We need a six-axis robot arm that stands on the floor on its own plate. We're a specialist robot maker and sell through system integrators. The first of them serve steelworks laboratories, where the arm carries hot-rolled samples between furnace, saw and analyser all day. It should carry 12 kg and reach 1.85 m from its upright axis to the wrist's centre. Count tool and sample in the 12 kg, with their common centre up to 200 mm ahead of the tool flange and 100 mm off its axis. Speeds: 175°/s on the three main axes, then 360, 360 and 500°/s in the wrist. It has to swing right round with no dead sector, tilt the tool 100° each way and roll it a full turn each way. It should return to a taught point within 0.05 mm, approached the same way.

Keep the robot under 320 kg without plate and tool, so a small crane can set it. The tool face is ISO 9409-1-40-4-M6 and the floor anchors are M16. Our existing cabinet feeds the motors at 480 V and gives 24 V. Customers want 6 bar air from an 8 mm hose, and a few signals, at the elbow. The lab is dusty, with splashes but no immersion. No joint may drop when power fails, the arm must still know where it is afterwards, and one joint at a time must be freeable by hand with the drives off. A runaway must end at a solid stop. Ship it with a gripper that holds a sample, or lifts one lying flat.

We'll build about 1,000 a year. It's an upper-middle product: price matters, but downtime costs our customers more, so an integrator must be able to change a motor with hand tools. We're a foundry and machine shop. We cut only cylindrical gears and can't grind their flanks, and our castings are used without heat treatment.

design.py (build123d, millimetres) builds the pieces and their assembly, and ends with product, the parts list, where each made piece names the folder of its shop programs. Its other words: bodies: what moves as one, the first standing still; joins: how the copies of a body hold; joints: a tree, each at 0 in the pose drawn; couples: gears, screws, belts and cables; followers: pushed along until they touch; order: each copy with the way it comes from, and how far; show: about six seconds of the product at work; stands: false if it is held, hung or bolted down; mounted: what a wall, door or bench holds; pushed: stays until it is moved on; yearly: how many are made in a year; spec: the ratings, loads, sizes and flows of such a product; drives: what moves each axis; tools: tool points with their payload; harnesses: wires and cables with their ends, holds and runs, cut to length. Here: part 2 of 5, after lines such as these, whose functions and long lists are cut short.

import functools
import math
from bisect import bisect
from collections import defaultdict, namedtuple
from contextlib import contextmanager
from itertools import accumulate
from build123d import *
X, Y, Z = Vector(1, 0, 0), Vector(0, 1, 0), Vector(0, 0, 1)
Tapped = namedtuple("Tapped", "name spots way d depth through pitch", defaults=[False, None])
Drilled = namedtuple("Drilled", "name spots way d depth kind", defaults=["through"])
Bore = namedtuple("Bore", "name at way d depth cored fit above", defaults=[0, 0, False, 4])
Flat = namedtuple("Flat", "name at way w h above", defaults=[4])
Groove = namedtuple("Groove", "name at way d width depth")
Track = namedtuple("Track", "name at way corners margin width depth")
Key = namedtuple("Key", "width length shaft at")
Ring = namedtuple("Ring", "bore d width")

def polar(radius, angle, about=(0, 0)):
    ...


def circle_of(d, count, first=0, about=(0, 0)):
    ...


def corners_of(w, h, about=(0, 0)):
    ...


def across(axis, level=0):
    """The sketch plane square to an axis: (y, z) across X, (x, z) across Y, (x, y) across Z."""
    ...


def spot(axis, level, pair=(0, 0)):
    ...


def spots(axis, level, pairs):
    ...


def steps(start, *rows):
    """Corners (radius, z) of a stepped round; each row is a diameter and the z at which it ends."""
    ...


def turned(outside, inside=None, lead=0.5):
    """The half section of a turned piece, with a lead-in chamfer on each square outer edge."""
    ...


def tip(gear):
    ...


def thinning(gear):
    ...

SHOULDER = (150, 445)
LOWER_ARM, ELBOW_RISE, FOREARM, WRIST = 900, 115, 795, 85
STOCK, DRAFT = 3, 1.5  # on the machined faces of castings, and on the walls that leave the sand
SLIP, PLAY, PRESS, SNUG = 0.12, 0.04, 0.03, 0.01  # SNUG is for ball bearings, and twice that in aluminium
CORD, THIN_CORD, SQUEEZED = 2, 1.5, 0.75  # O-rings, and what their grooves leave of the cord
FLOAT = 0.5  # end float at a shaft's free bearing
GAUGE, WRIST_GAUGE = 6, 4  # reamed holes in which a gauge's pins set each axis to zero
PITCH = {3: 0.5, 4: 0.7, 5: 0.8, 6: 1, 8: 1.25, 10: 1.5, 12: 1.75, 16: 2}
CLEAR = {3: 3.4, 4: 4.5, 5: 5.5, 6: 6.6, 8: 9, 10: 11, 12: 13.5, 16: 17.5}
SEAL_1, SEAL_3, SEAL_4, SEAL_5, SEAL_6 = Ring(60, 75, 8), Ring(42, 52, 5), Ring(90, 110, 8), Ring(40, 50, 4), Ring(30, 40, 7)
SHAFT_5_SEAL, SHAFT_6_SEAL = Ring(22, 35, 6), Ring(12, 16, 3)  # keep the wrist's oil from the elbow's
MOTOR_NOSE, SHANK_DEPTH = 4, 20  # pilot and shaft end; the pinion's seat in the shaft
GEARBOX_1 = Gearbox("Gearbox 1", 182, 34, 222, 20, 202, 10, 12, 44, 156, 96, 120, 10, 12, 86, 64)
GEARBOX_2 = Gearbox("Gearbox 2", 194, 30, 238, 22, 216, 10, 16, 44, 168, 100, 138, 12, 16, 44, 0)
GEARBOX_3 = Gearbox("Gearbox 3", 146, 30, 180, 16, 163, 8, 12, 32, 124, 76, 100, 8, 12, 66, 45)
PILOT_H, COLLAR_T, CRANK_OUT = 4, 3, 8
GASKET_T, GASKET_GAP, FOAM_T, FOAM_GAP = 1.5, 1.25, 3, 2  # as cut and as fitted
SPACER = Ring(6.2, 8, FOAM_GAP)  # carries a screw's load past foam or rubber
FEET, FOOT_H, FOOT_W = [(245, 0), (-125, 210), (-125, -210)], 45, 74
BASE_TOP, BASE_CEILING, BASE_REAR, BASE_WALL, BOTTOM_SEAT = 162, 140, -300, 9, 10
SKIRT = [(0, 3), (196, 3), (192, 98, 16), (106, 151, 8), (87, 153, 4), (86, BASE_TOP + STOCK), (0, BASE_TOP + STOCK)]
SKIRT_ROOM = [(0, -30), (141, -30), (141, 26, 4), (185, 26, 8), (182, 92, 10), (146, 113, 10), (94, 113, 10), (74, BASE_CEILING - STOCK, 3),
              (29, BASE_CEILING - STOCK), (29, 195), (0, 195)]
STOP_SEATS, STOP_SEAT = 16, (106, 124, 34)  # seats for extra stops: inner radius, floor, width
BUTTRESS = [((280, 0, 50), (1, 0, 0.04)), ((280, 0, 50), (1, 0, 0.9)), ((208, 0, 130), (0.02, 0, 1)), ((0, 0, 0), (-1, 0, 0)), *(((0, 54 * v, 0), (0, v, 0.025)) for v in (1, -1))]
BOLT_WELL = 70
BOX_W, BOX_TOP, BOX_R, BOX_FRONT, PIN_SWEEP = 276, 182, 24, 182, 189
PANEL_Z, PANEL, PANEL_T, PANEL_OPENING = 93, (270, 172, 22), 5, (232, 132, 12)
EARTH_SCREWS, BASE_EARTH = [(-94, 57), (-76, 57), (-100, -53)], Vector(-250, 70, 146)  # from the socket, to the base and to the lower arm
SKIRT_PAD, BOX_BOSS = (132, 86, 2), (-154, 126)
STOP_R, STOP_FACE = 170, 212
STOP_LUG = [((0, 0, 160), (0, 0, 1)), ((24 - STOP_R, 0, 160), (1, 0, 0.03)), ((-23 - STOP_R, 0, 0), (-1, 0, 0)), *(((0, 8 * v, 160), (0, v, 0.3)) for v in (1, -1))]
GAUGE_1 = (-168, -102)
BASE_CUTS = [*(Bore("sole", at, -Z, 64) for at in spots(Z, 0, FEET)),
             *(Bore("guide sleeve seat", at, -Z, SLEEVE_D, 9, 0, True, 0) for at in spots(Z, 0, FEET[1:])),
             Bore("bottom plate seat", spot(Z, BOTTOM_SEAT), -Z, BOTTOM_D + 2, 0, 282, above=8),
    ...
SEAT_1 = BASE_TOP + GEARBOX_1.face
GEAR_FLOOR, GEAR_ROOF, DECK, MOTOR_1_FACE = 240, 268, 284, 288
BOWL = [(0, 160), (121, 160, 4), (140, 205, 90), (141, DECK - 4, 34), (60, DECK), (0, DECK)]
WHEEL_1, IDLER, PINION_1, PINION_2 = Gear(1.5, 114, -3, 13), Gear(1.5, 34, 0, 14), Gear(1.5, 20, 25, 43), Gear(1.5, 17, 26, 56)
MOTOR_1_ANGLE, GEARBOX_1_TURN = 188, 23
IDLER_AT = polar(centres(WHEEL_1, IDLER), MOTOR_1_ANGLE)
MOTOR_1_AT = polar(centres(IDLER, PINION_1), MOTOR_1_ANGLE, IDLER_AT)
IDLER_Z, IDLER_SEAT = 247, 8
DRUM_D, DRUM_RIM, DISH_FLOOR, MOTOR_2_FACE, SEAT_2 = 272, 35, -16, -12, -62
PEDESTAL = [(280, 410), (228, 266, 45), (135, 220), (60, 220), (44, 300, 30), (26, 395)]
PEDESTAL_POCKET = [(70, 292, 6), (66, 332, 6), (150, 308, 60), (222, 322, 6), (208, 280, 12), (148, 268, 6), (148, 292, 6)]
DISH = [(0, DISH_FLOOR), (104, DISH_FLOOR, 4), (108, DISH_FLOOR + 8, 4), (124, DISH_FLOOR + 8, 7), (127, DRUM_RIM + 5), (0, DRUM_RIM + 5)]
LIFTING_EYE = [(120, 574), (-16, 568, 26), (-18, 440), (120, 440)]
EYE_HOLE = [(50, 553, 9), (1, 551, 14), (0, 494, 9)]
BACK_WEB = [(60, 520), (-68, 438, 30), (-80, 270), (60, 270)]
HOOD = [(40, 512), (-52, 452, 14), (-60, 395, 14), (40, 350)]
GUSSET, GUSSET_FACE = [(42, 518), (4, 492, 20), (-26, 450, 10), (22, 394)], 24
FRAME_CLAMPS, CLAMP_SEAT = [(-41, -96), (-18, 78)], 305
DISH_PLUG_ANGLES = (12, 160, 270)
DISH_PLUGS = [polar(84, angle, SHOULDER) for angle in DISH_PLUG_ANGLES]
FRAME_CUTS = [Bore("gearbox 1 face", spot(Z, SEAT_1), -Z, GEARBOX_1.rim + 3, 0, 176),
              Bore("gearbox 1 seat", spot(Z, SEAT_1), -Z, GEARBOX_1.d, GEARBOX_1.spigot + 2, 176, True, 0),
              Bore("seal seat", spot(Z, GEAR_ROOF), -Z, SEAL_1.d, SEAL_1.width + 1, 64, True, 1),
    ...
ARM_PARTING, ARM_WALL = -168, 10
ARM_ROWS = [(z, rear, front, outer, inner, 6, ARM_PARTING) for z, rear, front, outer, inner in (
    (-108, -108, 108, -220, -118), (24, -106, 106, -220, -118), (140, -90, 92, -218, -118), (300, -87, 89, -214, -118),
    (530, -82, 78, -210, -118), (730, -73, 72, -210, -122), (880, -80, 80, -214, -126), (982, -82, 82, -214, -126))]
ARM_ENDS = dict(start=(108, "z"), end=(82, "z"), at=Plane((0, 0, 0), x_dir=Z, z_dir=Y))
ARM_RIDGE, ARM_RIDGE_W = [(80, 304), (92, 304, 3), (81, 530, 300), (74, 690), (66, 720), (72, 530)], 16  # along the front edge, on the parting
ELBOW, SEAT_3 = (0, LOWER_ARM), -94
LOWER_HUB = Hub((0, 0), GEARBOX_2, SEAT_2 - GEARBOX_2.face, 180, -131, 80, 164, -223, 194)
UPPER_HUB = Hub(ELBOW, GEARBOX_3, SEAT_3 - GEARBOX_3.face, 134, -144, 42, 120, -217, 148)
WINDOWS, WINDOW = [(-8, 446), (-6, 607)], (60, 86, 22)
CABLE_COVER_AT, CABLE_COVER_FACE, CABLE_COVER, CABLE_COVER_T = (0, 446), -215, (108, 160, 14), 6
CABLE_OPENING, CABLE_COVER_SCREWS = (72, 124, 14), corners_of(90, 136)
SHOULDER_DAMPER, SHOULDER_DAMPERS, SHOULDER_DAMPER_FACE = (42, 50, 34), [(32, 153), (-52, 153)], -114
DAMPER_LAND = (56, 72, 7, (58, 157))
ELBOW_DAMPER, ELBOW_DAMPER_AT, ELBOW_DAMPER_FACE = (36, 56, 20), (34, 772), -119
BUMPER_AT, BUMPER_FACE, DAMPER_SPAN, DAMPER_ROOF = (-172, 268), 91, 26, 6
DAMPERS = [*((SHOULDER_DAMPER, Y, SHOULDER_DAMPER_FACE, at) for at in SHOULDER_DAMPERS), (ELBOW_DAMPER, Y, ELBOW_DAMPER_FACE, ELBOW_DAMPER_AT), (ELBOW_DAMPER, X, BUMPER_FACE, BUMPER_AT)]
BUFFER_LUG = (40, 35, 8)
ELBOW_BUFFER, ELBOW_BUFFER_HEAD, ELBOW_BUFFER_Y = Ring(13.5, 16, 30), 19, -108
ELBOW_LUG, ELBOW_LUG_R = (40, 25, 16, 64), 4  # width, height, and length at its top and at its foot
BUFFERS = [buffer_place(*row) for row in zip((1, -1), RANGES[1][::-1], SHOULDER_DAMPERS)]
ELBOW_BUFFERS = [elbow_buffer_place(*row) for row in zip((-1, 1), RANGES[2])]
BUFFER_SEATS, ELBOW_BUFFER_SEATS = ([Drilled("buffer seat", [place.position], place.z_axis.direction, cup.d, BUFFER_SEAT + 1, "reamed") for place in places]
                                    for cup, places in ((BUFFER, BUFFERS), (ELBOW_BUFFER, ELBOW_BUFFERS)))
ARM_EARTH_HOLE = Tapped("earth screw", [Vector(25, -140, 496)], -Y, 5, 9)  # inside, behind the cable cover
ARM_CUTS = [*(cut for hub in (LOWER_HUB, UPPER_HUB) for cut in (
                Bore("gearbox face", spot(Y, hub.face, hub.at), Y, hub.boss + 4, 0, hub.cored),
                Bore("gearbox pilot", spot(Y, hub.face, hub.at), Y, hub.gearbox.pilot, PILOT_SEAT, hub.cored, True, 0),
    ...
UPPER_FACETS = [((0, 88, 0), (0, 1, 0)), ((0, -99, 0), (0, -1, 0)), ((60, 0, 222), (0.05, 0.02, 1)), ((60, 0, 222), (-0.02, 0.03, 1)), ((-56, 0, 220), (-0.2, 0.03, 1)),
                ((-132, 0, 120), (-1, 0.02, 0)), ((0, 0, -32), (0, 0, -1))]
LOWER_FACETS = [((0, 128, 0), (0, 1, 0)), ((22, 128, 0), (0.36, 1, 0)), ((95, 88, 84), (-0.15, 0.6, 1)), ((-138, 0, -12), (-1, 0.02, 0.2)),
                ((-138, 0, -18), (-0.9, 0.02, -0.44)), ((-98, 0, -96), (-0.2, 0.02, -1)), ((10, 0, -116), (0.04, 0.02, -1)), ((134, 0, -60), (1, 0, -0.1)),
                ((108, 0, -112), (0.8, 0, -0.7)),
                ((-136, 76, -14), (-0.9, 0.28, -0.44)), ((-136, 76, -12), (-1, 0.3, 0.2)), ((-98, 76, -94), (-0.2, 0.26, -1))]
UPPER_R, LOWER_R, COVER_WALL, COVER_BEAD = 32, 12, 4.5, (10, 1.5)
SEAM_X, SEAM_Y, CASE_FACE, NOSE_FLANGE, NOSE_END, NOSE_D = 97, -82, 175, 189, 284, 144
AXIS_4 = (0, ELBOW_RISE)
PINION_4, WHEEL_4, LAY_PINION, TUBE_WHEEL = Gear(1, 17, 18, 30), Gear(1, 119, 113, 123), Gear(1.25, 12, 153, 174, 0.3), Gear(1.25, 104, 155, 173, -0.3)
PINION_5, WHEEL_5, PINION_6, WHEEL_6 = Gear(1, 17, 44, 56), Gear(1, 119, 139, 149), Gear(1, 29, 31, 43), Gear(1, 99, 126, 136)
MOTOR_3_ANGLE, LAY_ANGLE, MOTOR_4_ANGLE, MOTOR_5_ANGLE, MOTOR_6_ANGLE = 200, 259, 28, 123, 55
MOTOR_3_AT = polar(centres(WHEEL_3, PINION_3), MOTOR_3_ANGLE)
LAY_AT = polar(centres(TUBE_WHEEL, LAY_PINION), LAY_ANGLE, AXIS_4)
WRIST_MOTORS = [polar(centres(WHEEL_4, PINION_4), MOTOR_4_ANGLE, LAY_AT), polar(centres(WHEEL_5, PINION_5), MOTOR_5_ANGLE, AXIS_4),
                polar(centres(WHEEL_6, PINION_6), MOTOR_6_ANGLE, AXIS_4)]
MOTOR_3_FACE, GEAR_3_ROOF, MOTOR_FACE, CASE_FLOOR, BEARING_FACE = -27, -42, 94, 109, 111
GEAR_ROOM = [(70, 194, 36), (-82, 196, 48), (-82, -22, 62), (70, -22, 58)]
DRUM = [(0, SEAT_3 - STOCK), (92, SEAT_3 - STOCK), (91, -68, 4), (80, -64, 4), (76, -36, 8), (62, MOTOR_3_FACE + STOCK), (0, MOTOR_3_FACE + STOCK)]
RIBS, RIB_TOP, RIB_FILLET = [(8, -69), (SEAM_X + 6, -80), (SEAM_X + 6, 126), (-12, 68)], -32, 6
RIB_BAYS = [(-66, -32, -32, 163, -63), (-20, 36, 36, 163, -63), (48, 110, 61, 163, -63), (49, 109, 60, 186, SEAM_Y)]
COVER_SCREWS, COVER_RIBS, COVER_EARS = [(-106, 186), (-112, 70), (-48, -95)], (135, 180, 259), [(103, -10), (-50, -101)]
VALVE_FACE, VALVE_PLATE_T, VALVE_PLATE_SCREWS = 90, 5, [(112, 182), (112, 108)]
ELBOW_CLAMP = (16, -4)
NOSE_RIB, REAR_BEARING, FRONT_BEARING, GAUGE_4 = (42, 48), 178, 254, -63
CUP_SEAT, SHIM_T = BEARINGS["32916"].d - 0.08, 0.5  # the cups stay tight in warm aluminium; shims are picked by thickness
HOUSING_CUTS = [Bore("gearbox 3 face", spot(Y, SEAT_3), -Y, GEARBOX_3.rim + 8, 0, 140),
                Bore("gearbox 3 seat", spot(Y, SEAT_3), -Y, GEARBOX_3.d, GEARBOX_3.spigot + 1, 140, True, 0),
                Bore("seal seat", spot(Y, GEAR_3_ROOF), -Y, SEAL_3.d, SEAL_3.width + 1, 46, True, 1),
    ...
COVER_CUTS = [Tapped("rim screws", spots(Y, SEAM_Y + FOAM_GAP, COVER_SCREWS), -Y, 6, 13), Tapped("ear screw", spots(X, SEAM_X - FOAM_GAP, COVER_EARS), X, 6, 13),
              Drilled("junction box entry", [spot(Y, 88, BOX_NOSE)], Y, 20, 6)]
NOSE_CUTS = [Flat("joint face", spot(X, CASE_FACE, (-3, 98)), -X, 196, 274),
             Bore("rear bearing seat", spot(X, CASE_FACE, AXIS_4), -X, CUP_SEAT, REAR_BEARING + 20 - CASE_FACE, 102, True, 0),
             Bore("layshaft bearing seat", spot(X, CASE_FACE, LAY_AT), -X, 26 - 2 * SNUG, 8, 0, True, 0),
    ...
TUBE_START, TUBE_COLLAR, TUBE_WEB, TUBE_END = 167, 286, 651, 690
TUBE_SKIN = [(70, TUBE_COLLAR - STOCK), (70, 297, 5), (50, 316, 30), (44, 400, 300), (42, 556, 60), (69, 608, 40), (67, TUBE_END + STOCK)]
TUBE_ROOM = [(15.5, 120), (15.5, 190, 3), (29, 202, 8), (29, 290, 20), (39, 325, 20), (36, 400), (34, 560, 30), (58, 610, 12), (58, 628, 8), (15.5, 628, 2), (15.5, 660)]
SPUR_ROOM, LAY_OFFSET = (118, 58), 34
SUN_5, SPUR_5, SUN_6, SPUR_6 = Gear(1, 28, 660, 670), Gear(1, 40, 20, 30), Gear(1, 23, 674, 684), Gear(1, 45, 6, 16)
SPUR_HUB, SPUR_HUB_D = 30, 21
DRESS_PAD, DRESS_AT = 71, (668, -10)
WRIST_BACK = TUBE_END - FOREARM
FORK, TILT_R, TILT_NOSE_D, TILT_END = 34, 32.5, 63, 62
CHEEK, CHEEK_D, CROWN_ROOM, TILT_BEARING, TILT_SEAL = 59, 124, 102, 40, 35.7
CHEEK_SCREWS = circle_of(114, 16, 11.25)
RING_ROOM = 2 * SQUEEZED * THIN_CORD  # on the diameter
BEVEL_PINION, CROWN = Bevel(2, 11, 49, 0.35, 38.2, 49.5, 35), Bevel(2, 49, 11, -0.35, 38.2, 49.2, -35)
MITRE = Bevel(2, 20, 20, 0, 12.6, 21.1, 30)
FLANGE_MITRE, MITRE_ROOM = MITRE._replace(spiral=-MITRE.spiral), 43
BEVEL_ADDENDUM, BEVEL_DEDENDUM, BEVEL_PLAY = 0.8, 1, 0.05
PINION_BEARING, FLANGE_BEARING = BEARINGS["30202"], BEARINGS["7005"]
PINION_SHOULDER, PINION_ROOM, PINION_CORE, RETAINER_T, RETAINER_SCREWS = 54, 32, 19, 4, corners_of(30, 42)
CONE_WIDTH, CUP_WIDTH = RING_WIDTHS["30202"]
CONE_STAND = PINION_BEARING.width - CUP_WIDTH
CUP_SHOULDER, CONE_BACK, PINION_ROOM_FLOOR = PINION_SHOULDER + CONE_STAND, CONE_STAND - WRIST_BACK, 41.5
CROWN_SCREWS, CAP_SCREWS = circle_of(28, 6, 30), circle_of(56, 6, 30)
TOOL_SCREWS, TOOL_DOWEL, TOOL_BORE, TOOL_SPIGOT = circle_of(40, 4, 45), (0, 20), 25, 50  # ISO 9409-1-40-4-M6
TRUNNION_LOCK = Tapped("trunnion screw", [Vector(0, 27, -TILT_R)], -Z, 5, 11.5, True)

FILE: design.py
# ---------------------------------------------------------------- turned pieces, all but the covers, cap and flange
LAY_KEY, KEY_5, KEY_6, CROWN_KEY = Key(3, 8, 14, 118), Key(3, 12, 20, 151), Key(3, 12, 10, 124), Key(3, 6, 15, 56)
SPUR_KEY, FLANGE_KEY = Key(4, 18, 12, 116), Key(5, 16, 15, 33.5)
KEY_SEAT = 0.6  # of the key's height, in the shaft


def pinion_section(motor, gear):
    neck = min(math.floor(gear.module * (gear.teeth - 2.5) - 0.3), motor.shaft)  # clear of the motor's nose
    return turned(steps(MOTOR_NOSE - SHANK_DEPTH + 1, (motor.shank + PRESS, MOTOR_NOSE), (neck, gear.start), (tip(gear), gear.end)))


def centre_wheel_section(box, gear):
    return turned(steps(gear.start, (tip(gear), gear.end)), steps(gear.start, (box.crank, 0), (box.hollow, 6), (box.crank + 6, gear.end)))


def crank_screws(box):
    return Drilled("crank screws", spots(Z, 6, circle_of((box.crank + box.hollow) / 2, 6)), Z, CLEAR[5], 6)


def protector_section(box, seal, length):
    return turned(steps(0, (box.pilot - SLIP, COLLAR_T), (box.hollow - 0.3, 6), (box.hollow - 3, 9.6), (box.hollow - 0.3, 12), (seal.bore, length)),
                  steps(0, (seal.bore - 5, length)), 0.8)


def spur_section(gear):
    tail = [(SPUR_HUB_D, SPUR_HUB)] * (gear.end < SPUR_HUB)
    return turned(steps(CONE_STAND, (SPUR_HUB_D, gear.start), (tip(gear), gear.end), *tail), steps(CONE_STAND, (SPUR_KEY.shaft, SPUR_HUB)))


def bevel_face(gear):
    """The slope of a bevel gear's face cone: radius over distance from the apex."""
    cone = gear.module * math.hypot(gear.teeth, gear.mate) / 2
    return math.tan(math.atan2(gear.teeth, gear.mate) + math.atan(gear.module * (BEVEL_ADDENDUM + gear.shift) / cone))


PROTECTOR_1, PROTECTOR_3 = protector_section(GEARBOX_1, SEAL_1, 124), protector_section(GEARBOX_3, SEAL_3, 100)
IDLER_SECTION = turned(steps(0, (tip(IDLER), IDLER.end)), steps(0, (35 - SNUG, 11), (30, IDLER.end)))
IDLER_AXLE = turned(steps(1 - IDLER_SEAT, (15, 11), (20, 15)), steps(1 - IDLER_SEAT, (8.5, 15)))
LAYSHAFT = turned(steps(BEARING_FACE - 8, (10, BEARING_FACE), (14 + PRESS, 125), (17, 128), (12, LAY_PINION.start), (tip(LAY_PINION), LAY_PINION.end), (12, CASE_FACE - FLOAT), (10, CASE_FACE + 8)))
WHEEL_4_SECTION = turned(steps(WHEEL_4.start, (tip(WHEEL_4), WHEEL_4.end), (24, 125)), steps(WHEEL_4.start, (14, 125)))
TUBE_WHEEL_SECTION = turned(steps(TUBE_WHEEL.start, (tip(TUBE_WHEEL), TUBE_WHEEL.end), (89, REAR_BEARING - SHIM_T)),
                            steps(TUBE_WHEEL.start, (78, 159), (36, TUBE_START), (80 + SNUG, REAR_BEARING - SHIM_T)))
TUBE_WHEEL_HOLES = Drilled("tube screws", spots(Z, 159, circle_of(62, 8)), -Z, CLEAR[6], 8)
WHEEL_5_SECTION = turned(steps(WHEEL_5.start, (tip(WHEEL_5), WHEEL_5.end), (31, 164), (26, TUBE_START)), steps(WHEEL_5.start, (20 - PRESS, TUBE_START)))
WHEEL_6_SECTION = turned(steps(BEARING_FACE + FLOAT, (15, 113), (20, WHEEL_6.start), (tip(WHEEL_6), WHEEL_6.end)), steps(BEARING_FACE + FLOAT, (10 - SNUG, WHEEL_6.end)), 0.3)
SHAFT_5_BORE = 14  # at peak torque its overhung gears bow shaft 6 by up to 0.8 in this bore
SHAFT_5 = turned(steps(WHEEL_5.start, (20, TUBE_START + 12), (SHAFT_5_SEAL.bore, TUBE_START + 22), (24, TUBE_WEB - 22), (SHAFT_5_SEAL.bore, TUBE_WEB - 12), (20, TUBE_WEB),
                       (17 + PRESS, SUN_5.end)), steps(WHEEL_5.start, (SHAFT_6_SEAL.d, WHEEL_5.start + 3.5), (SHAFT_5_BORE, SUN_5.end)), 0.3)
SHAFT_6 = turned(steps(BEARING_FACE - 8 + FLOAT, (10, WHEEL_6.end), (SHAFT_6_SEAL.bore, SUN_6.start), (10, TUBE_END + 5 - FLOAT)))
SUN_5_SECTION = turned(steps(TUBE_WEB, (23, SUN_5.start), (tip(SUN_5), SUN_5.end)), steps(TUBE_WEB, (17, SUN_5.end)))
SUN_6_SECTION = turned(steps(SUN_6.start, (tip(SUN_6), SUN_6.end), (12.8, TUBE_END - FLOAT)), steps(SUN_6.start, (10 - PRESS, TUBE_END - FLOAT)), 0.3)
# A wrist spur slides onto its key by hand. The end screw clamps it, both cones and the sleeve, whose ground length sets their preload, against the pinion's head.
# The spacer is ground so that the retainer clamps both cups against the seat's shoulder.
PINION_END, PINION_SHIM, SPUR_WASHER = SPUR_HUB - WRIST_BACK - 0.3, Ring(15, 21, 1), Ring(5.5, 18, 2)
BEVEL_PINION_SECTION = turned([(z * bevel_face(BEVEL_PINION), z) for z in (BEVEL_PINION.toe, BEVEL_PINION.heel)]
                              + steps(BEVEL_PINION.heel, (19, PINION_SHOULDER - PINION_SHIM.width), (PINION_BEARING.bore + SNUG, PINION_SHOULDER + 13),
                                      (PINION_BEARING.bore - 0.4, CONE_BACK - 13), (PINION_BEARING.bore, CONE_BACK - 0.5), (SPUR_KEY.shaft - 2 * SNUG, PINION_END)))
PINION_THREAD = Tapped("end screw", [Z * PINION_END], Z, 5, 11)
CUP_SPAN, CONE_SPAN = -WRIST_BACK - CUP_SHOULDER - 2 * CUP_WIDTH, CONE_BACK - PINION_SHOULDER - 2 * CONE_WIDTH
PINION_SPACER = turned(steps(0, (PINION_BEARING.d - 0.1, CUP_SPAN)), steps(0, (30, CUP_SPAN)))
PINION_SLEEVE = turned(steps(0, (20, CONE_SPAN)), steps(0, (PINION_BEARING.bore + SLIP, CONE_SPAN)))
CROWN_SEAT, CROWN_BACK = 53, 60  # the web's faces, from the wrist's centre
CROWN_SECTION = turned([(CROWN.heel, CROWN.heel / bevel_face(CROWN)), (CROWN.heel, CROWN_BACK - LAY_OFFSET)],
                       [(CROWN.toe, CROWN.toe / bevel_face(CROWN)), (CROWN.toe, CROWN_SEAT - LAY_OFFSET), *steps(CROWN_SEAT - LAY_OFFSET, (15 - PRESS, CROWN_BACK - LAY_OFFSET))])
MITRE_END = CROWN_BACK - 0.3
MITRE_HEAD = [(MITRE.toe * bevel_face(MITRE), MITRE.toe), (MITRE.heel, MITRE.heel / bevel_face(MITRE)), (18, 22)]
MITRE_SECTION = turned(MITRE_HEAD + steps(22, (CROWN_KEY.shaft + SNUG, MITRE_END)))
FLANGE_MITRE_SECTION = turned(MITRE_HEAD + steps(22, (FLANGE_KEY.shaft - 2 * SNUG, MITRE_END)))
MITRE_THREAD = Tapped("end screw", [Z * MITRE_END], Z, 6, 14)
DRIVE_TRUNNION = turned(steps(28, (40 - RING_ROOM, 30), (40 + SNUG, TILT_BEARING + 7 + SHIM_T), (43.5, CROWN_SEAT - SHIM_T), (15 - PRESS - PLAY, CROWN_BACK - 1)))
DRIVE_TRUNNION_HOLES = [Drilled("crown wheel screws", spots(Z, CROWN_SEAT - SHIM_T, CROWN_SCREWS), Z, CLEAR[5], 25 - SHIM_T), Drilled("oil way", [Z * (CROWN_BACK - 1)], Z, 6, 31)]
CROWN_WHEEL_HOLES = Drilled("screws", spots(Z, CROWN_BACK - LAY_OFFSET, CROWN_SCREWS), Z, CLEAR[5], CROWN_BACK - CROWN_SEAT)
# The hollow trunnion is pressed home on its collar before the tilt bearings go in; the fit closes the needle bearing's seat to size.
# Its lock nut is tightened to 40 N m on the trunnion's shoulder and locked by a set screw; a shim on the drive trunnion sets the tilt bearings' preload.
NUT_SEAT, NUT_END, NUT_D = TILT_BEARING + 7, CROWN_SEAT - 0.5, 54
NUT_THREAD = (36, 1, NUT_END, NUT_SEAT + 1.5)
HOLLOW_TRUNNION = turned(steps(23, (MITRE_ROOM + PRESS + SNUG, TILT_R), (MITRE_ROOM + 3, 35), (40 + SNUG, NUT_SEAT), (NUT_THREAD[0] - 0.1, NUT_END)),
                         steps(23, (28 + 2 * SNUG, 41), (24, 45), (28, NUT_END)), 0.4)
TRUNNION_DIMPLE = Drilled("seat of the dog point", [Vector(0, MITRE_ROOM / 2, TRUNNION_LOCK.spots[0].Y)], Y, 3.6, 1.5, "blind")
LOCK_NUT_HOLES = Drilled("spanner holes", spots(Z, NUT_END, circle_of(48, 4, 45)), Z, 3, 5)
NUT_LOCK = Tapped("set screw", [Vector(NUT_D / 2, 0, NUT_END - 2.5)], X, 3, 9.5, True)


def lock_nut_section(bore):
    return turned(steps(NUT_SEAT, (43.5, NUT_SEAT + 0.5), (NUT_D, NUT_END)), steps(NUT_SEAT, (NUT_THREAD[0] + 0.4, NUT_THREAD[3]), (bore, NUT_END)), 0)


# The flange's mitre gear slides in on a key. The centre screw draws it against its shim and clamps the inner rings on a sleeve
# that is 0.01 shorter than the outer spacer and gives as much again, which is their preload. An O-ring on the shank's end keeps the oil from the screw.
# The nose cap stands 0.3 off the tilt body, so it clamps the outer rings.
FLANGE_BEARINGS = (24, 60 - FLANGE_BEARING.width)
FLANGE_SPAN, FLANGE_FLOOR = (FLANGE_BEARINGS[0] + FLANGE_BEARING.width, FLANGE_BEARINGS[1]), MITRE_END + SQUEEZED * CORD
FLANGE_SPACER = turned(steps(FLANGE_SPAN[0], (FLANGE_BEARING.d - 0.1, FLANGE_SPAN[1])), steps(FLANGE_SPAN[0], (41, FLANGE_SPAN[1])))
FLANGE_SLEEVE = turned(steps(FLANGE_SPAN[0], (30, FLANGE_SPAN[1] - SNUG)), steps(FLANGE_SPAN[0], (FLANGE_BEARING.bore + SLIP, FLANGE_SPAN[1] - SNUG)))
NOSE_CAP = turned(steps(60, (FLANGE_BEARING.d - PLAY, TILT_END + 0.3), (TILT_NOSE_D, 66), (48, 72)), steps(60, (41, 61.5), (36, 64), (SEAL_6.d, 72)))
NOSE_CAP_HOLES = Drilled("screws", spots(Z, 66, CAP_SCREWS), Z, CLEAR[3], 4)
TOOL_FLANGE = turned(steps(24.5, (25, 60), (SEAL_6.bore, 73), (TOOL_SPIGOT, WRIST)), [*steps(24.5, (FLANGE_KEY.shaft, FLANGE_FLOOR), (0, WRIST - 6), (TOOL_BORE, WRIST))])
KEYWAY_END = 44
KEYWAY_RUN_OUT = Drilled("run-out of the keyway", [Vector(FLANGE_BEARING.bore / 2, 0, KEYWAY_END)], X, 6, 6)
CENTRE_SCREW = Drilled("centre screw", [Z * 72], Z, CLEAR[6], 11)
TOOL_FLANGE_CUTS = [Tapped("tool screws", spots(Z, WRIST, TOOL_SCREWS), Z, 6, 12, True), Drilled("tool dowel", [spot(Z, WRIST, TOOL_DOWEL)], Z, 6, 7, "reamed"),
                    Drilled("screw head", [Z * (WRIST - 6)], Z, 11, 7, "flat"), CENTRE_SCREW, Drilled("zero gauge", [Vector(0, -TOOL_SPIGOT / 2, 78)], -Y, WRIST_GAUGE, 5, "jig-reamed")]
SIDE_COVER = turned([*steps(-4, (CROWN_ROOM + 2 - SLIP, 0), (CHEEK_D, 4)), (CHEEK_D / 2 - 1, 6), (46, 7), (24, 9)], [(50, -4), (50, 2), (21, 2), (21, 6.5), (0, 6.5), (0, 9)])
SIDE_COVER_CUTS = [Drilled("screw heads", spots(Z, 7, CHEEK_SCREWS), Z, 8, 4, "flat"), Drilled("screws", spots(Z, 3, CHEEK_SCREWS), Z, CLEAR[4], 3)]

# ---------------------------------------------------------------- gripper
GRIPPER_BACK, GRIPPER_FRONT, GRIPPER, GRIPPER_SCREWS = 102, 160, (90, 82), circle_of(74, 4, 45)
ADAPTER = turned(steps(WRIST - 4, (TOOL_BORE - PLAY, WRIST), (62, 95), (86, GRIPPER_BACK)))
ADAPTER_CUTS = [Drilled("screw heads", spots(Z, GRIPPER_BACK, TOOL_SCREWS), Z, 11, 7, "flat"), Drilled("tool screws", spots(Z, 95, TOOL_SCREWS), Z, CLEAR[6], 10),
                Drilled("gripper screws", spots(Z, GRIPPER_BACK, GRIPPER_SCREWS), Z, CLEAR[5], 7), Drilled("dowel", [spot(Z, WRIST, TOOL_DOWEL)], -Z, 6, 10, "reamed")]
JAW_FACE, JAW_STROKE, FINGER_T, FINGER_SCREWS = 28, 12, 15, [(176, 19), (176, -19)]
FINGER_EDGE = [(163, 31, 4), (192, 31, 8), (232, 15, 40), (414, 9, 4)]
SAMPLE_X, CUP_X = 396, 362
FINGER_CUTS = [Drilled("jaw screws", spots(Z, FINGER_T, FINGER_SCREWS), Z, CLEAR[8], FINGER_T), Flat("sample seat", spot(Z, 3, (SAMPLE_X, 0)), -Z, 18, 44, 3),
               Tapped("cup stud", [Vector(CUP_X, 11, FINGER_T / 2)], Y, 6, 22, True)]
EJECTOR_PLATE, EJECTOR_PLATE_X, EJECTOR_PLATE_SCREWS = (84, 60, 6), 147, [(122, 20), (122, -20)]
EJECTOR, EJECTOR_X = (48, 30, 30), 162


# ================================================================ features
def facing(at, way, turn=0):
    """A place at a point, with its z along way; turn counts as angles do in across()."""
    sheet = across(way)
    u, v = polar(1, turn)
    return Plane(at, x_dir=sheet.x_dir * u + sheet.y_dir * v, z_dir=way).location


def outline(corners):
    """A polygon; a third number rounds that corner."""
    with BuildSketch() as sketch:
        Polygon(*[c[:2] for c in corners], align=None)
        for c in corners:
            if len(c) > 2:
                fillet(sketch.vertices().sort_by_distance((*c[:2], 0))[0], c[2])
    return sketch.sketch


def oblong(w, h, r=0, at=(0, 0), turn=0):
    with BuildSketch() as sketch:
        with Locations(at):
            RectangleRounded(w, h, r, turn) if r else Rectangle(w, h, turn)
    return sketch.sketch


def discs(d, *places):
    with BuildSketch() as sketch:
        with Locations(*(places or [(0, 0)])):
            Circle(d / 2)
    return sketch.sketch


def pad(sketch, axis, start, end, mode=Mode.ADD, draft=0):
    """Extrudes a sketch along an axis of the piece, from one level to another."""
    sheet = across(axis, start)
    extrude(sheet * sketch, amount=(end - start) * sheet.z_dir.dot(axis), taper=draft, mode=mode)


def pocket(sketch, axis, start, end):
    pad(sketch, axis, start, end, Mode.SUBTRACT)


def spun(section):
    """A half section (radius, z) revolved about Z."""
    with BuildPart() as solid:
        revolve(Plane.XZ * outline(section), Axis.Z)
    return solid.part


def cushion(sketch, axis, start, end, radius, draft=0):
    """An extrusion with both rims rounded."""
    with BuildPart() as solid:
        pad(sketch, axis, start, end, draft=draft)
        ends = solid.faces().sort_by(Axis((0, 0, 0), axis))
        fillet(ends[0].edges() + ends[-1].edges(), radius)
    return solid.part


def faceted(facets, radius, wall=0):
    """The body behind a set of facets, with rounded edges; with wall, the room inside it."""
    with BuildPart() as solid:
        Box(800, 400, 800)
        for point, normal in facets:
            split(bisect_by=Plane(point, z_dir=normal).offset(-wall), keep=Keep.BOTTOM)
        fillet([e for e in solid.edges() if max(abs(e.center().X), 2 * abs(e.center().Y), abs(e.center().Z)) < 399.9], radius - wall)
    return solid.part


def blend(piece, radius):
    """Rounds the seam that the last feature has made."""
    fillet(piece.edges(Select.NEW), radius)


def pitch_of(hole):
    return hole.pitch or PITCH[hole.d]


def ream_drill(cut):
    """Diameter and depth of the hole before reaming."""
    return (cut.d - 0.2, cut.depth + 1) if cut.d <= 13 else (cut.d - 0.5, cut.depth + 0.5)


def tap_drill(hole):
    """Diameter and full depth of the hole under a thread."""
    return round(hole.d - pitch_of(hole) + 0.01, 1), hole.depth + (0 if hole.through else 2 * pitch_of(hole))


def corner_of(flat):
    return min(10.5, min(flat.w, flat.h) / 2 - 0.5)


def track_line(track, aside=0):
    return outline(track.corners).wire().offset_2d(track.margin + aside)


def cutter(cut):
    """What one machined feature takes away, with its mouth at the origin."""
    if isinstance(cut, Flat):
        with BuildPart() as room:
            pad(oblong(cut.w, cut.h, corner_of(cut)), Z, 0, cut.above)
        return room.part
    if isinstance(cut, Track):
        return Solid.extrude(Face(track_line(cut, cut.width / 2), [track_line(cut, -cut.width / 2)]), Z * -cut.depth)
    r = cut.d / 2
    if isinstance(cut, Groove):
        return spun(corners_of(cut.width, 2 * cut.depth, (r, 0)))
    if isinstance(cut, Bore):
        mouth = [(r + 0.5, cut.above), (r + 0.5, 0), (r, -0.5)][not cut.above:] if cut.fit else [(r, cut.above)]
        return spun([(0, cut.above), *mouth, (r, -cut.depth), (0, -cut.depth)])
    point = math.tan(math.radians(31))
    if isinstance(cut, Tapped) and not cut.through:
        core, depth = tap_drill(cut)
        floor = [(r, -cut.depth), (core / 2, -cut.depth), (core / 2, -depth), (0, -depth - point * core / 2)]
    elif isinstance(cut, Tapped) or cut.kind == "through":
        floor = [(r, -cut.depth - 0.5), (0, -cut.depth - 0.5)]
    elif cut.kind == "sunk":
        return spun([(0, 0.5), (cut.d + 1, 0.5), (r, -r - 0.5), (r, -cut.depth - 0.5), (0, -cut.depth - 0.5)])
    elif cut.kind == "reamed":
        core, depth = ream_drill(cut)
        floor = [(r, -cut.depth), (core / 2, -cut.depth), (core / 2, -depth), (0, -depth - point * core / 2)]
    else:
        floor = [(r, -cut.depth), (0, -cut.depth - point * r * (cut.kind != "flat"))]
    return spun([(0, 0.5), (r, 0.5), *floor])


def machine(*cuts):
    """Cuts faces, seats and holes in the piece that is being built."""
    faces = [facing(cut.at, cut.way) * cutter(cut) for cut in cuts if hasattr(cut, "at")]
    holes = [facing(at, cut.way) * tool for cut in cuts if hasattr(cut, "spots") for tool in [cutter(cut)] for at in cut.spots]
    for tools in filter(None, (faces, holes)):
        add(tools, mode=Mode.SUBTRACT)


def flank(module, teeth, shift, play, root, top):
    """Points (radius, half the tooth's angle) up an involute flank of 20 degrees."""
    involute = lambda angle: math.tan(angle) - angle
    pressure = math.radians(20)
    base = module * teeth / 2 * math.cos(pressure)
    half = (math.pi / 2 + 2 * shift * math.tan(pressure) - play / module) / teeth + involute(pressure)
    foot = max(base, root)
    radii = [root] * (base > root + 0.02) + [foot, 0.6 * foot + 0.4 * top, top]
    return [(r, half - involute(math.acos(min(base / r, 1)))) for r in radii]


def gap_wire(left, right):
    """The outline of a tooth gap from its two flanks, root first."""
    edges = [Edge.make_three_point_arc(*side[-3:]) for side in (left, right)]
    edges += [Edge.make_line(*side[:2]) for side in (left, right) if len(side) > 3]
    peak = (left[-1] + right[-1]) * 0.7 - (left[0] + right[0]) * 0.2
    return Wire.combine(edges + [Edge.make_line(left[0], right[0]), Edge.make_line(left[-1], peak), Edge.make_line(peak, right[-1])])[0]


def tooth_gaps(gear):
    """All gaps of a spur gear that has a tooth on +X."""
    points = flank(gear.module, gear.teeth, gear.shift, thinning(gear), tip(gear) / 2 - 2.25 * gear.module, tip(gear) / 2 + 0.2 * gear.module)
    sides = [[Vector(polar(r, side * (180 / gear.teeth - math.degrees(half)))) for r, half in points] for side in (1, -1)]
    with BuildSketch() as sketch:
        with PolarLocations(0, gear.teeth, 180 / gear.teeth):
            add(Face(gap_wire(*sides)))
    return sketch.sketch


def bevel_flanks(gear):
    """Both flanks of the gap on +X at the outer cone distance, with the apex at the origin."""
    angle, cone = math.atan2(gear.teeth, gear.mate), gear.module * math.hypot(gear.teeth, gear.mate) / 2
    teeth = gear.teeth / math.cos(angle)
    pitch, ray = gear.module * teeth / 2, Vector(math.sin(angle), 0, math.cos(angle))
    points = flank(gear.module, teeth, gear.shift, BEVEL_PLAY / 2, pitch + gear.module * (gear.shift - BEVEL_DEDENDUM), pitch + gear.module * (gear.shift + BEVEL_ADDENDUM + 0.25))
    sides = [[Vector(*polar(r * math.cos(angle), side * math.degrees(math.pi / teeth - half) / math.cos(angle)), cone * math.cos(angle) - (r - pitch) * math.sin(angle))
              for r, half in points] for side in (1, -1)]
    return [[p * (cone / p.dot(ray)) for p in side] for side in sides]


def bevel_gaps(gear):
    """All gaps of a bevel gear. They shrink toward the apex along a spiral of even angle."""
    near, far = 0.55 if gear.teeth == gear.mate else 0.74, 1.04
    wind = math.tan(math.radians(gear.spiral)) * math.hypot(gear.teeth, gear.mate) / gear.teeth
    sizes = [near + (far - near) * k / 6 for k in range(7)]
    gap = Solid.make_loft([Rot(0, 0, math.degrees(wind * math.log(size))) * gap_wire(*[[p * size for p in side] for side in bevel_flanks(gear)]) for size in sizes])
    return [Rot(0, 0, (k + 0.5) * 360 / gear.teeth) * gap for k in range(gear.teeth)]


def keyway_top(key):
    return key.shaft / 2 + (1 - KEY_SEAT) * key.width + 0.1


def keyway(key, section, end=None):
    pocket(oblong(keyway_top(key), key.width, 0, (keyway_top(key) / 2, 0)), Z, min(z for _, z in section), end or max(z for _, z in section))


def key_shape(key, at):
    with BuildSketch() as sketch:
        with Locations((0, at)):
            SlotOverall(key.length, key.width, rotation=90)
    return sketch.sketch


def key_floor(key):
    return key.shaft / 2 - KEY_SEAT * key.width


# ================================================================ lofted bodies
def loft_section(x, y0, y1, z0, z1, n, mid, slope, side):
    """The outline across X at x: y0 to y1 wide at height mid, z0 to z1 high. n: 2 an ellipse, 3 full, 6 nearly square; (above, below) if they differ. Both halves lean in from mid by slope, the draft."""
    y, half, edges = (y0 + y1) / 2, (y1 - y0) / 2, []
    for high, power in zip((z1 - mid, z0 - mid), n if isinstance(n, tuple) else (n, n)):
        if abs(high) < 1e-6:
            edges.append(Edge.make_line((x, y1, mid), (x, y0, mid)))
            continue
        lean = min(slope * abs(high), 0.6 * half)
        turns = [k * math.pi / 400 for k in range(401)]
        rise = [abs(math.sin(t)) ** (2 / power) if 0 < k < 400 else 0 for k, t in enumerate(turns)]
        fine = [Vector(x, y + (half - lean * r) * math.copysign(abs(math.cos(t)) ** (2 / power), math.cos(t)), mid + high * r) for t, r in zip(turns, rise)]
        run = [0, *accumulate((b - a).length for a, b in zip(fine, fine[1:]))]
        spots = [(bisect(run, s := run[-1] * k / 12) - 1, s) for k in range(1, 12)]
        points = [fine[0], *(fine[i] + (fine[i + 1] - fine[i]) * ((s - run[i]) / (run[i + 1] - run[i])) for i, s in spots), fine[-1]]
        ways = [Vector(0, -lean, way * high).normalized() * (run[-1] / 12) for way in (1, -1)]
        edges.append(Edge.make_spline(points, ways, parameters=list(range(13)), scale=False))
    return Wire([edges[side < 0], Edge.make_line((x, y0, mid), (x, y1, mid))] if side else edges)


def rounded(s, depth, how):
    """Rows that close the end s over depth: a "dome", a barrel about "y" or "z" (which narrows at its tip, for draft), or "flat" with an edge of that radius."""
    x, y0, y1, z0, z1, n, mid = s
    y, out = (y0 + y1) / 2, []
    for f in (0.12, 0.2, 0.3, 0.4, 0.5, 0.6, 0.7, 0.8, 0.87, 0.93, 0.97, 0.99, 1):
        fy, fz = {"dome": (f, f), "y": (1, f), "z": (f, 1 - (1 - f) ** 4 * 1.3), "flat": (1, 1)}[how]
        edge = abs(depth) * (1 - f) * (how == "flat")
        out.append((x + depth * (1 - math.sqrt(1 - f * f)), y + (y0 - y) * fy + edge, y + (y1 - y) * fy - edge, mid + (z0 - mid) * fz + edge, mid + (z1 - mid) * fz - edge, n, mid))
    return out


def even(rows):
    """Rows at even steps, on curves that pass through the given ones and never overshoot them: a loft through uneven sections bulges."""
    flat = [(*r[:5], *(r[5] if isinstance(r[5], tuple) else (r[5], r[5])), r[6]) for r in rows]
    steps = [math.hypot(b[0] - a[0], max(abs(v - u) for u, v in zip(a[1:5], b[1:5]))) for a, b in zip(flat, flat[1:])]
    rates = [[(v - u) / h for u, v in zip(a, b)] for a, b, h in zip(flat, flat[1:], steps)]
    slopes = [rates[0], *([2 * p * q / (p + q) if p * q > 0 else 0 for p, q in zip(a, b)] for a, b in zip(rates, rates[1:])), rates[-1]]
    out, count = [], min(max(round(sum(steps) / 15), 20), 40)
    for i in range(count):
        s, k = i * sum(steps) / (count - 1), 0
        while k < len(steps) - 1 and s > steps[k]:
            s, k = s - steps[k], k + 1
        t, h = s / steps[k], steps[k]
        r = [(1 + 2 * t) * (1 - t) ** 2 * a + t * (1 - t) ** 2 * h * p + t * t * (3 - 2 * t) * b + t * t * (t - 1) * h * q for a, b, p, q in zip(flat[k], flat[k + 1], slopes[k], slopes[k + 1])]
        out.append((*r[:5], (r[5], r[6]), r[7]))
    return out


def laid(rows, wall, start, end, past):
    rows = [(*r[:5], r[5] if len(r) > 5 else 2.5, r[6] if len(r) > 6 else (r[3] + r[4]) / 2) for r in rows]
    if wall:
        slope = lambda k, i: (rows[min(k + 1, len(rows) - 1)][i] - rows[max(k - 1, 0)][i]) / (rows[min(k + 1, len(rows) - 1)][0] - rows[max(k - 1, 0)][0])
        rows = [(r[0], *(r[i] + wall * math.hypot(1, slope(k, i)) * (1 if i % 2 else -1) for i in range(1, 5)), *r[5:]) for k, r in enumerate(rows)]
    for way, how in ((1, start), (-1, end)):
        first, rest = (rows[0], rows[1:]) if way > 0 else (rows[-1], rows[-2::-1])
        first = (first[0] + way * (wall if how else -past * bool(wall)), *first[1:])
        rows = ((rounded(first, way * max(how[0] - wall, 1), how[1]) if how else [first]) + rest)[::way]
    return even(rows)


def body(rows, wall=0.0, start=None, end=None, side=0, past=1.0, draft=1.5, at=Plane.XY):
    """A smooth solid along X through rows (x, y0, y1, z0, z1, n, mid); n and mid may be left off; mid = z0 (a flat bottom) is for solid bodies with square or dome ends only.
    start, end: (depth, "dome", "y", "z" or "flat") closes that end inside the first or last x, round or with an edge radius, and the next row lies further in than depth; None cuts it square and leaves it open.
    With wall: the room inside, which runs past an open end. side: 1 or -1 gives only what lies above or below mid; a room then reaches 1 past it, so that a half shell is the one less the other. at: where X, Y and Z lie."""
    rows = [(*r[:6], r[6] - side * bool(wall)) for r in laid(rows, wall, start, end, past)]
    near = [(rows[max(k - 1, 0)], rows[min(k + 1, len(rows) - 1)]) for k in range(len(rows))]
    steep = [min(math.hypot(1, max(abs(b[1] - a[1]), abs(b[2] - a[2])) / (b[0] - a[0])), 4) for a, b in near]
    return Solid.make_loft([at * loft_section(*r, math.tan(math.radians(draft)) * s, side) for r, s in zip(rows, steep)])


# ================================================================ castings
def connector_box(wall=0):
    facets = [((0, side * BOX_W / 2, PANEL_Z), (0, side, 0.02)) for side in (1, -1)] + [((0, 0, BOX_TOP), (0, 0, 1)), ((-96, 0, 0), (1, 0, 0.05))]
    with BuildPart() as box:
        add(faceted(facets, BOX_R, wall))
        split(bisect_by=Plane.XY.offset(3 + wall))
        split(bisect_by=Plane.YZ.offset(BASE_REAR + (16 if wall else -STOCK)))
        front = PIN_SWEEP + wall if wall else BOX_FRONT
        add(spun([(0, 0), (front - 4, 0), (front + 2, 200), (0, 200)]), mode=Mode.SUBTRACT)
    return box.part


def skirt_pads():
    (foot, floor), (shoulder, level, _) = SKIRT[1:3]
    width, height, rise = SKIRT_PAD
    with BuildPart() as pads:
        add(spun([(foot - 5, floor), (foot + rise, floor), (shoulder + rise, level), (shoulder - 5, level)]))
        pad(oblong(width, 3 * foot), Z, floor, floor + height, Mode.INTERSECT, 2)
    return pads.part


@functools.cache
def base_skin():
    inner, floor, width = STOP_SEAT
    with BuildPart() as skin:
        add(spun(SKIRT))
        add(faceted(BUTTRESS, 7).split(Plane.XY.offset(3)))
        blend(skin, 5)
        with BuildSketch(Plane.XY.offset(floor)):
            with Locations(*PolarLocations(inner + 30, STOP_SEATS, 180 / STOP_SEATS).local_locations[1:-1]):
                RectangleRounded(60, width, 5)
        extrude(amount=32, taper=-3, mode=Mode.SUBTRACT)
        add(connector_box())
        blend(skin, 10)
        add(spun([(STOP_R - 10, 124), (PIN_SWEEP - 1, 124, 6), (PIN_SWEEP + 2, 200), (STOP_R - 10, 200)]).split(Plane.YZ, Keep.BOTTOM), mode=Mode.SUBTRACT)  # the stop pin's path
        pad(oblong(160, BOLT_WELL, 22, (FEET[0][0] + 32, 0)), Z, FOOT_H + 2, 140, Mode.SUBTRACT, -2)
        for x, y in FEET[1:]:
            reach, angle = math.hypot(x, y), math.degrees(math.atan2(y, x))
            add(cushion(oblong(124, FOOT_W, 26, polar(reach - 30, angle), angle), Z, -20, FOOT_H + 2, 5, DRAFT))
            blend(skin, 6)
        add(faceted(STOP_LUG, 2))
        split(bisect_by=Plane.XY.offset(3))
        pad(discs(60, *FEET), Z, 4, -STOCK, draft=DRAFT)
        add(cushion(discs(24, BOX_BOSS), Y, -BOX_W / 2 - 7, 6 - BOX_W / 2, 4))
        add(skirt_pads())
    return skin.part


@functools.cache
def base_room():
    with BuildPart() as room:
        add(spun(SKIRT_ROOM))
        add(connector_box(BASE_WALL))
        pocket(oblong(20, 44, 9, (BASE_EARTH.Y, BASE_EARTH.Z + 12)), X, BASE_EARTH.X, BASE_EARTH.X + 20)
        pocket(discs(18, (BASE_EARTH.Y, BASE_EARTH.Z)), X, BASE_EARTH.X - STOCK, BASE_EARTH.X)
        pocket(discs(20, GAUGE_1), Z, BOX_TOP - 20, BOX_TOP)
        pad(oblong(200, 62, 14, (0, 55)), X, -230, -120)
        pad(oblong(*PANEL_OPENING, (0, PANEL_Z)), X, BASE_REAR - 30, BASE_REAR + 20)
    return room.part


def make_base():
    with BuildPart() as base:
        add(base_skin())
        add(base_room(), mode=Mode.SUBTRACT)
        machine(*BASE_CUTS)
    return base.part

@functools.cache
def frame_casting():
    axis_2 = facing(spot(Y, 0, SHOULDER), Y)
    with BuildSketch() as cheek:
        add(outline(PEDESTAL))
        add(discs(DRUM_D, SHOULDER))
        fillet([v for v in cheek.vertices() if abs(math.dist((v.X, v.Y), SHOULDER) - DRUM_D / 2) < 0.01 and v.Y < SHOULDER[1] - 1], 60)
    with BuildSketch() as eye:
        add(outline(LIFTING_EYE))
        add(outline(EYE_HOLE), mode=Mode.SUBTRACT)
    with BuildPart() as frame:
        add(Rot(0, 0, MOTOR_1_ANGLE) * spun(BOWL))
        add(cushion(cheek.sketch, Y, SEAT_2 + 2, DRUM_RIM, 5))
        blend(frame, 5)
        add(cushion(oblong(134, 134, 18, MOTOR_1_AT), Z, GEAR_ROOF - 4, MOTOR_1_FACE + STOCK, 2.5))
        blend(frame, 6)
        add(Pos(MOTOR_1_AT) * spun([(0, GEAR_FLOOR - 9), (38, GEAR_FLOOR - 9, 12), (63, GEAR_ROOF - 6, 10), (64, GEAR_ROOF + 4), (0, GEAR_ROOF + 4)]))
        pad(oblong(90, 40, 12, (MOTOR_1_AT[0] - 11, MOTOR_1_AT[1] - 70)), Z, GEAR_ROOF, DECK - 4)
        add(cushion(outline(BACK_WEB), Y, -58, -38, 6))
        add(cushion(outline(HOOD), Y, -52, -2, 12))
        add(cushion(eye.sketch, Y, -10, 8, 4))
        blend(frame, 5)
        add(cushion(outline(GUSSET), Y, -20, GUSSET_FACE, 4))
        pocket(oblong(60, 62, 18, (FRAME_CLAMPS[0][0] / 2, DECK + 31)), Y, -70, -30)
        add(cushion(oblong(52, 40, 6, (SHOULDER[0] - 12, -40)), Z, 560, 600, 4))  # calibration pad
        blend(frame, 5)
        for place, length in zip(BUFFERS, (80, 48)):
            add(place * cushion(oblong(*BUFFER_LUG), Z, -length, 0, 2))
            blend(frame, 5)
        for at in FRAME_CLAMPS:
            pad(oblong(64, 22, 8, at), Z, 250, CLAMP_SEAT + STOCK)
        pad(oblong(80, 59, 10, (STOP_R, 0)), Z, STOP_FACE - STOCK, 264)
        blend(frame, 3)
        pad(discs(GEARBOX_2.rim + 4, SHOULDER), Y, SEAT_2 - STOCK, SEAT_2 + 4)
        add(axis_2 * spun(DISH), mode=Mode.SUBTRACT)
        pad(oblong(136, 136, 16, SHOULDER), Y, DISH_FLOOR - 1, MOTOR_2_FACE + STOCK)
        pad(discs(24, *DISH_PLUGS), Y, DISH_FLOOR - 1, MOTOR_2_FACE + STOCK)
        for angle in DISH_PLUG_ANGLES:
            pad(oblong(26, 16, 0, polar(102, angle, SHOULDER), angle), Y, DISH_FLOOR - 1, MOTOR_2_FACE + STOCK)
        add(cushion(oblong(36, 32, 6, (SHOULDER[0], SHOULDER[1] + 116)), Y, DISH_FLOOR - 6, 16, 4))
        add(spun([(0, 150), *steps(150, (230, SEAT_1 - STOCK), (176, GEAR_FLOOR), (186, GEAR_ROOF), (64, DECK + 2)), (0, DECK + 2)]), mode=Mode.SUBTRACT)
        pocket(oblong(140, 64, 30, IDLER_AT, MOTOR_1_ANGLE), Z, GEAR_FLOOR, GEAR_ROOF)
        pocket(discs(104, MOTOR_1_AT), Z, GEAR_ROOF - 2, MOTOR_1_FACE + STOCK)
        pad(discs(21, IDLER_AT), Z, GEAR_FLOOR, IDLER_Z + STOCK)
        add(axis_2 * spun([(0, -70), *steps(-70, (188, -30), (104, 0)), (0, 0)]), mode=Mode.SUBTRACT)
        pocket(outline(PEDESTAL_POCKET), Y, SEAT_2 + 1, 20)
    return frame.part


def make_frame():
    with BuildPart() as frame:
        add(frame_casting())
        machine(*FRAME_CUTS, *BUFFER_SEATS)
    return frame.part


def damper_post(size):
    with BuildPart() as post:
        pad(oblong(size[0] - 16, size[1] - 8, 4), Z, 0, size[2] - DAMPER_ROOF, draft=2)
    return post.part


@functools.cache
def arm_skin():
    with BuildPart() as skin:
        add(body(ARM_ROWS, **ARM_ENDS))
        for hub in (LOWER_HUB, UPPER_HUB):
            add(facing(spot(Y, 0, hub.at), Y) * spun([(0, hub.cover_face - STOCK), (hub.cover / 2, hub.cover_face - STOCK), (hub.cover / 2 + 2, ARM_PARTING),
                                                      (hub.boss / 2 + 2, ARM_PARTING), (hub.boss / 2, hub.face + STOCK), (0, hub.face + STOCK)]))
            blend(skin, 4)
        pad(oblong(*CABLE_COVER, CABLE_COVER_AT), Y, CABLE_COVER_FACE - STOCK, -195, draft=-3)
        blend(skin, 6)
        for at in SHOULDER_DAMPERS:
            pad(oblong(SHOULDER_DAMPER[0] + 4, SHOULDER_DAMPER[1] + 4, 7, at), Y, SHOULDER_DAMPER_FACE, -140, draft=-3)
        for side in (1, -1):
            pad(outline(ARM_RIDGE), Y, ARM_PARTING, ARM_PARTING + side * ARM_RIDGE_W / 2, draft=4)
        pad(oblong(*DAMPER_LAND), Y, SHOULDER_DAMPER_FACE - 2, -140, draft=-3)
        pad(oblong(ELBOW_DAMPER[0] + 4, ELBOW_DAMPER[1] + 4, 7, ELBOW_DAMPER_AT), Y, ELBOW_DAMPER_FACE, -140, draft=-3)
        pad(oblong(ELBOW_DAMPER[0] + 4, ELBOW_DAMPER[1] + 4, 7, BUMPER_AT), X, BUMPER_FACE, 70)
        add([facing(spot(way, face, at), way) * damper_post(size) for size, way, face, at in DAMPERS])
    return skin.part


@functools.cache
def arm_room():
    with BuildPart() as room:
        add(body(ARM_ROWS, ARM_WALL, **ARM_ENDS))
        for hub in (LOWER_HUB, UPPER_HUB):
            pocket(discs(hub.opening + 8, hub.at), Y, hub.seat - STOCK, -100)
            pocket(discs(15, *circle_of(hub.cover - 14, 6, 0, hub.at)), Y, -240, hub.cover_face + 19)
            pad(discs(hub.opening, hub.at), Y, -250, hub.seat - STOCK)
            pad(discs(hub.cored, hub.at), Y, -160, -85)
        pad(discs(16, (ARM_EARTH_HOLE.spots[0].X, ARM_EARTH_HOLE.spots[0].Z)), Y, ARM_EARTH_HOLE.spots[0].Y - STOCK, -120, Mode.SUBTRACT, -3)
        for at in WINDOWS:
            pad(oblong(*WINDOW, at), Y, -150, -95)
        pad(oblong(*CABLE_OPENING, CABLE_COVER_AT), Y, -245, -180)
    return room.part


def make_lower_arm():
    with BuildPart() as arm:
        add(arm_skin())
        add(arm_room(), mode=Mode.SUBTRACT)
        machine(*ARM_CUTS)
    return arm.part


@functools.cache
def elbow_skin(wall=0):
    """Housing and cover are both cut from this."""
    with BuildPart() as skin:
        add(faceted(UPPER_FACETS, UPPER_R, wall))
        split(bisect_by=Plane((-100, 0, -32), z_dir=(0.9, 0, 0.5)).offset(wall))
        add(faceted(LOWER_FACETS, LOWER_R, wall))
        split(bisect_by=across(Y, SEAT_3), keep=Keep.BOTTOM)
    return skin.part


def behind_seam(gap):
    return Solid.make_box(400, 400, 600, Plane((SEAM_X - gap - 400, SEAM_Y + gap, -250)))


def rib_bay(low, high, rear, drum, floor):
    with BuildSketch() as bay:
        add(outline([(0, low), (SEAM_X - 1, low), (SEAM_X - 1, high), (0, rear)]))
        add(discs(drum), mode=Mode.SUBTRACT)
        fillet([corner for corner in bay.vertices() if abs(corner.Y) > 1], RIB_FILLET)
    return cushion(bay.sketch, Y, 0, floor, 4)


def stop_lug():
    """The buttress behind a buffer of axis 3, with the buffer's foot at the origin."""
    width, height, top, foot = ELBOW_LUG
    wall = SEAT_3 - ELBOW_BUFFER_Y
    with BuildPart() as lug:
        pad(outline([(wall + 1, 0), (wall - height, 0), (wall - height, -top), (wall + 1, -foot)]), X, -width / 2, width / 2)
        fillet([edge for edge in lug.edges().filter_by(Axis.X, reverse=True) if edge.center().Y < wall], ELBOW_LUG_R)
    return lug.part


@functools.cache
def housing_casting():
    with BuildPart() as housing:
        add(elbow_skin())
        split(bisect_by=Plane.YZ.offset(CASE_FACE + STOCK), keep=Keep.BOTTOM)
        add(behind_seam(0), mode=Mode.SUBTRACT)
        pocket(oblong(98, 46, 14, (25, -64)), X, SEAM_X - 1, 120)
        add(cushion(outline(RIBS), Y, SEAT_3 + 2, RIB_TOP, 3))
        blend(housing, RIB_FILLET)
        add(facing((0, 0, 0), Y, MOTOR_3_ANGLE) * spun(DRUM))
        for bay in RIB_BAYS:
            add(rib_bay(*bay), mode=Mode.SUBTRACT)
        pad(oblong(102, 102, 12, MOTOR_3_AT, MOTOR_3_ANGLE), Y, GEAR_3_ROOF, MOTOR_3_FACE + STOCK)
        pad(discs(54, MOTOR_3_AT), Y, SEAM_Y, GEAR_3_ROOF)
        for place in ELBOW_BUFFERS:
            add(place * stop_lug())
            blend(housing, ELBOW_LUG_R)
        for at in WRIST_MOTORS:
            pad(oblong(70, 70, 10, at), X, MOTOR_FACE - STOCK, SEAM_X)
        pad(oblong(62, 22, 8, ELBOW_CLAMP), X, MOTOR_FACE - STOCK, SEAM_X)
        pad(discs(22, COVER_EARS[0]), X, SEAM_X, SEAM_X + 14)
        pad(discs(20, *VALVE_PLATE_SCREWS), Y, 80, VALVE_FACE + STOCK)
        pocket(outline(GEAR_ROOM), X, CASE_FLOOR, CASE_FACE + STOCK)
        pad(discs(38, AXIS_4, LAY_AT), X, CASE_FLOOR, BEARING_FACE + STOCK)
        add(facing((0, 0, 0), Y) * spun([(0, -100), *steps(-100, (140, -62), (122, GEAR_3_ROOF), (46, 0)), (0, 0)]), mode=Mode.SUBTRACT)
        pocket(discs(38, MOTOR_3_AT), Y, -62, 0)
    return housing.part


def make_elbow_housing():
    with BuildPart() as housing:
        add(housing_casting())
        machine(*HOUSING_CUTS, *ELBOW_BUFFER_SEATS)
    return housing.part


@functools.cache
def cover_casting():
    with BuildPart() as room:
        add(elbow_skin(COVER_WALL))
        for at, angle in zip(COVER_SCREWS, COVER_RIBS):
            pocket(oblong(60, 16, 7, polar(22, angle, at), angle), Y, SEAT_3, SEAM_Y + 22)
    with BuildPart() as bead:
        add(faceted(LOWER_FACETS, LOWER_R, -COVER_BEAD[1]))
        pad(oblong(400, 400), X, SEAM_X - FOAM_GAP - 1 - COVER_BEAD[0], SEAM_X - FOAM_GAP - 1, Mode.INTERSECT)
    with BuildPart() as cover:
        add(elbow_skin())
        add(bead.part)
        add(room.part, mode=Mode.SUBTRACT)
        add([cushion(discs(20, at), X, SEAM_X - 26, SEAM_X + 10, 5) for at in COVER_EARS])
        add(behind_seam(FOAM_GAP), mode=Mode.INTERSECT)
    return cover.part


def make_housing_cover():
    with BuildPart() as cover:
        add(cover_casting())
        machine(*COVER_CUTS)
    return cover.part


def cover_rim(axis, level):
    """The cover's rim on one of its two seams, as a sketch."""
    sheet = across(axis, level)
    rims = [f for f in cover_casting().faces().filter_by(sheet) if abs(f.center().dot(axis) - level) < 0.01]
    return sheet.to_local_coords(max(rims, key=lambda f: f.area))


def make_side_gasket():
    with BuildPart() as gasket:
        extrude(cover_rim(Y, SEAM_Y + FOAM_GAP), FOAM_T, dir=Z)
        pocket(discs(SPACER.d, *COVER_SCREWS), Z, 0, FOAM_T)
    return gasket.part


def make_front_gasket():
    with BuildPart() as gasket:
        extrude(cover_rim(X, SEAM_X - FOAM_GAP), FOAM_T, dir=Z)
        pocket(discs(SPACER.d, *COVER_EARS), Z, 0, FOAM_T)
    return gasket.part


@functools.cache
def nose_casting():
    lean = math.tan(math.radians(DRAFT))
    with BuildPart() as nose:
        add(faceted([(at, normal) if normal[0] else ((CASE_FACE, *at[1:]), (lean, *normal[1:])) for at, normal in UPPER_FACETS], UPPER_R))
        split(bisect_by=Plane((CASE_FACE, SEAT_3, 0), z_dir=(lean, -1, 0)), keep=Keep.BOTTOM)
        split(bisect_by=Plane.YZ.offset(CASE_FACE - STOCK))
        split(bisect_by=Plane.YZ.offset(NOSE_FLANGE + 2), keep=Keep.BOTTOM)
        fillet(nose.faces().sort_by(Axis.X)[-1].edges(), 3)
        add(facing(spot(X, 0, AXIS_4), X, 200) * spun([(0, CASE_FACE), (86, CASE_FACE), (86, NOSE_FLANGE + 1), (NOSE_D / 2 + 3, NOSE_FLANGE + 6, 10),
                                                       (NOSE_D / 2 - 1, NOSE_END + STOCK), (0, NOSE_END + STOCK)]))
        pad(discs(32, NOSE_RIB), X, NOSE_FLANGE, NOSE_END + STOCK, draft=1.2)
        blend(nose, 6)
        pad(oblong(150, 52, 8, AXIS_4), X, NOSE_FLANGE, NOSE_END - 6, draft=1.2)  # mounting flats
        blend(nose, 3)
        pocket(discs(102, AXIS_4), X, CASE_FACE - STOCK, NOSE_END + STOCK)
        add(cushion(discs(122, AXIS_4), X, REAR_BEARING + 28, FRONT_BEARING - 8, 8), mode=Mode.SUBTRACT)
    return nose.part


def make_nose():
    with BuildPart() as nose:
        add(nose_casting())
        machine(*NOSE_CUTS)
    return nose.part


@functools.cache
def tube_skin():
    shoulder = FRONT_BEARING + 20
    with BuildPart() as skin:
        add(facing((0, 0, 0), X, 180) * spun([(0, TUBE_START - STOCK - 2), *steps(TUBE_START - STOCK + 0.5, (80 + 2 * STOCK, shoulder - 2 * STOCK)),
                                              *steps(shoulder - STOCK, (SEAL_4.bore + 2 * STOCK, TUBE_COLLAR - STOCK - 2)), *TUBE_SKIN, (0, TUBE_END + STOCK + 2)]))
        pad(oblong(24, 64, 8, DRESS_AT), Y, DRESS_PAD + STOCK, 40, draft=-8)
        blend(skin, 5)
        for side in (1, -1):
            split(bisect_by=Plane(Y * (DRESS_PAD + STOCK - 0.2), z_dir=(0, 1, 0.025 * side)), keep=Keep.BOTTOM)
    return skin.part


@functools.cache
def tube_room():
    with BuildPart() as room:
        add(facing((0, 0, 0), X) * spun([(0, TUBE_ROOM[0][1]), *TUBE_ROOM, (0, TUBE_ROOM[-1][1])]))
        pad(oblong(*SPUR_ROOM, SPUR_ROOM[1] / 2 - 1), X, TUBE_WEB, TUBE_END + 45)
    return room.part


def tube_journal():
    """The front cone passes freely over the rear seat, on which the other cone slides to its preload; shaft 5's rear bearing floats."""
    return turned(steps(TUBE_START, (80, REAR_BEARING + 22), (79, FRONT_BEARING), (80 + PRESS, FRONT_BEARING + 20), (SEAL_4.bore, TUBE_COLLAR), (144, TUBE_COLLAR + 6)),
                  steps(TUBE_START, (42, TUBE_START + 12 + FLOAT), (SHAFT_5_SEAL.d, TUBE_START + 19), (30, TUBE_COLLAR + 6)))
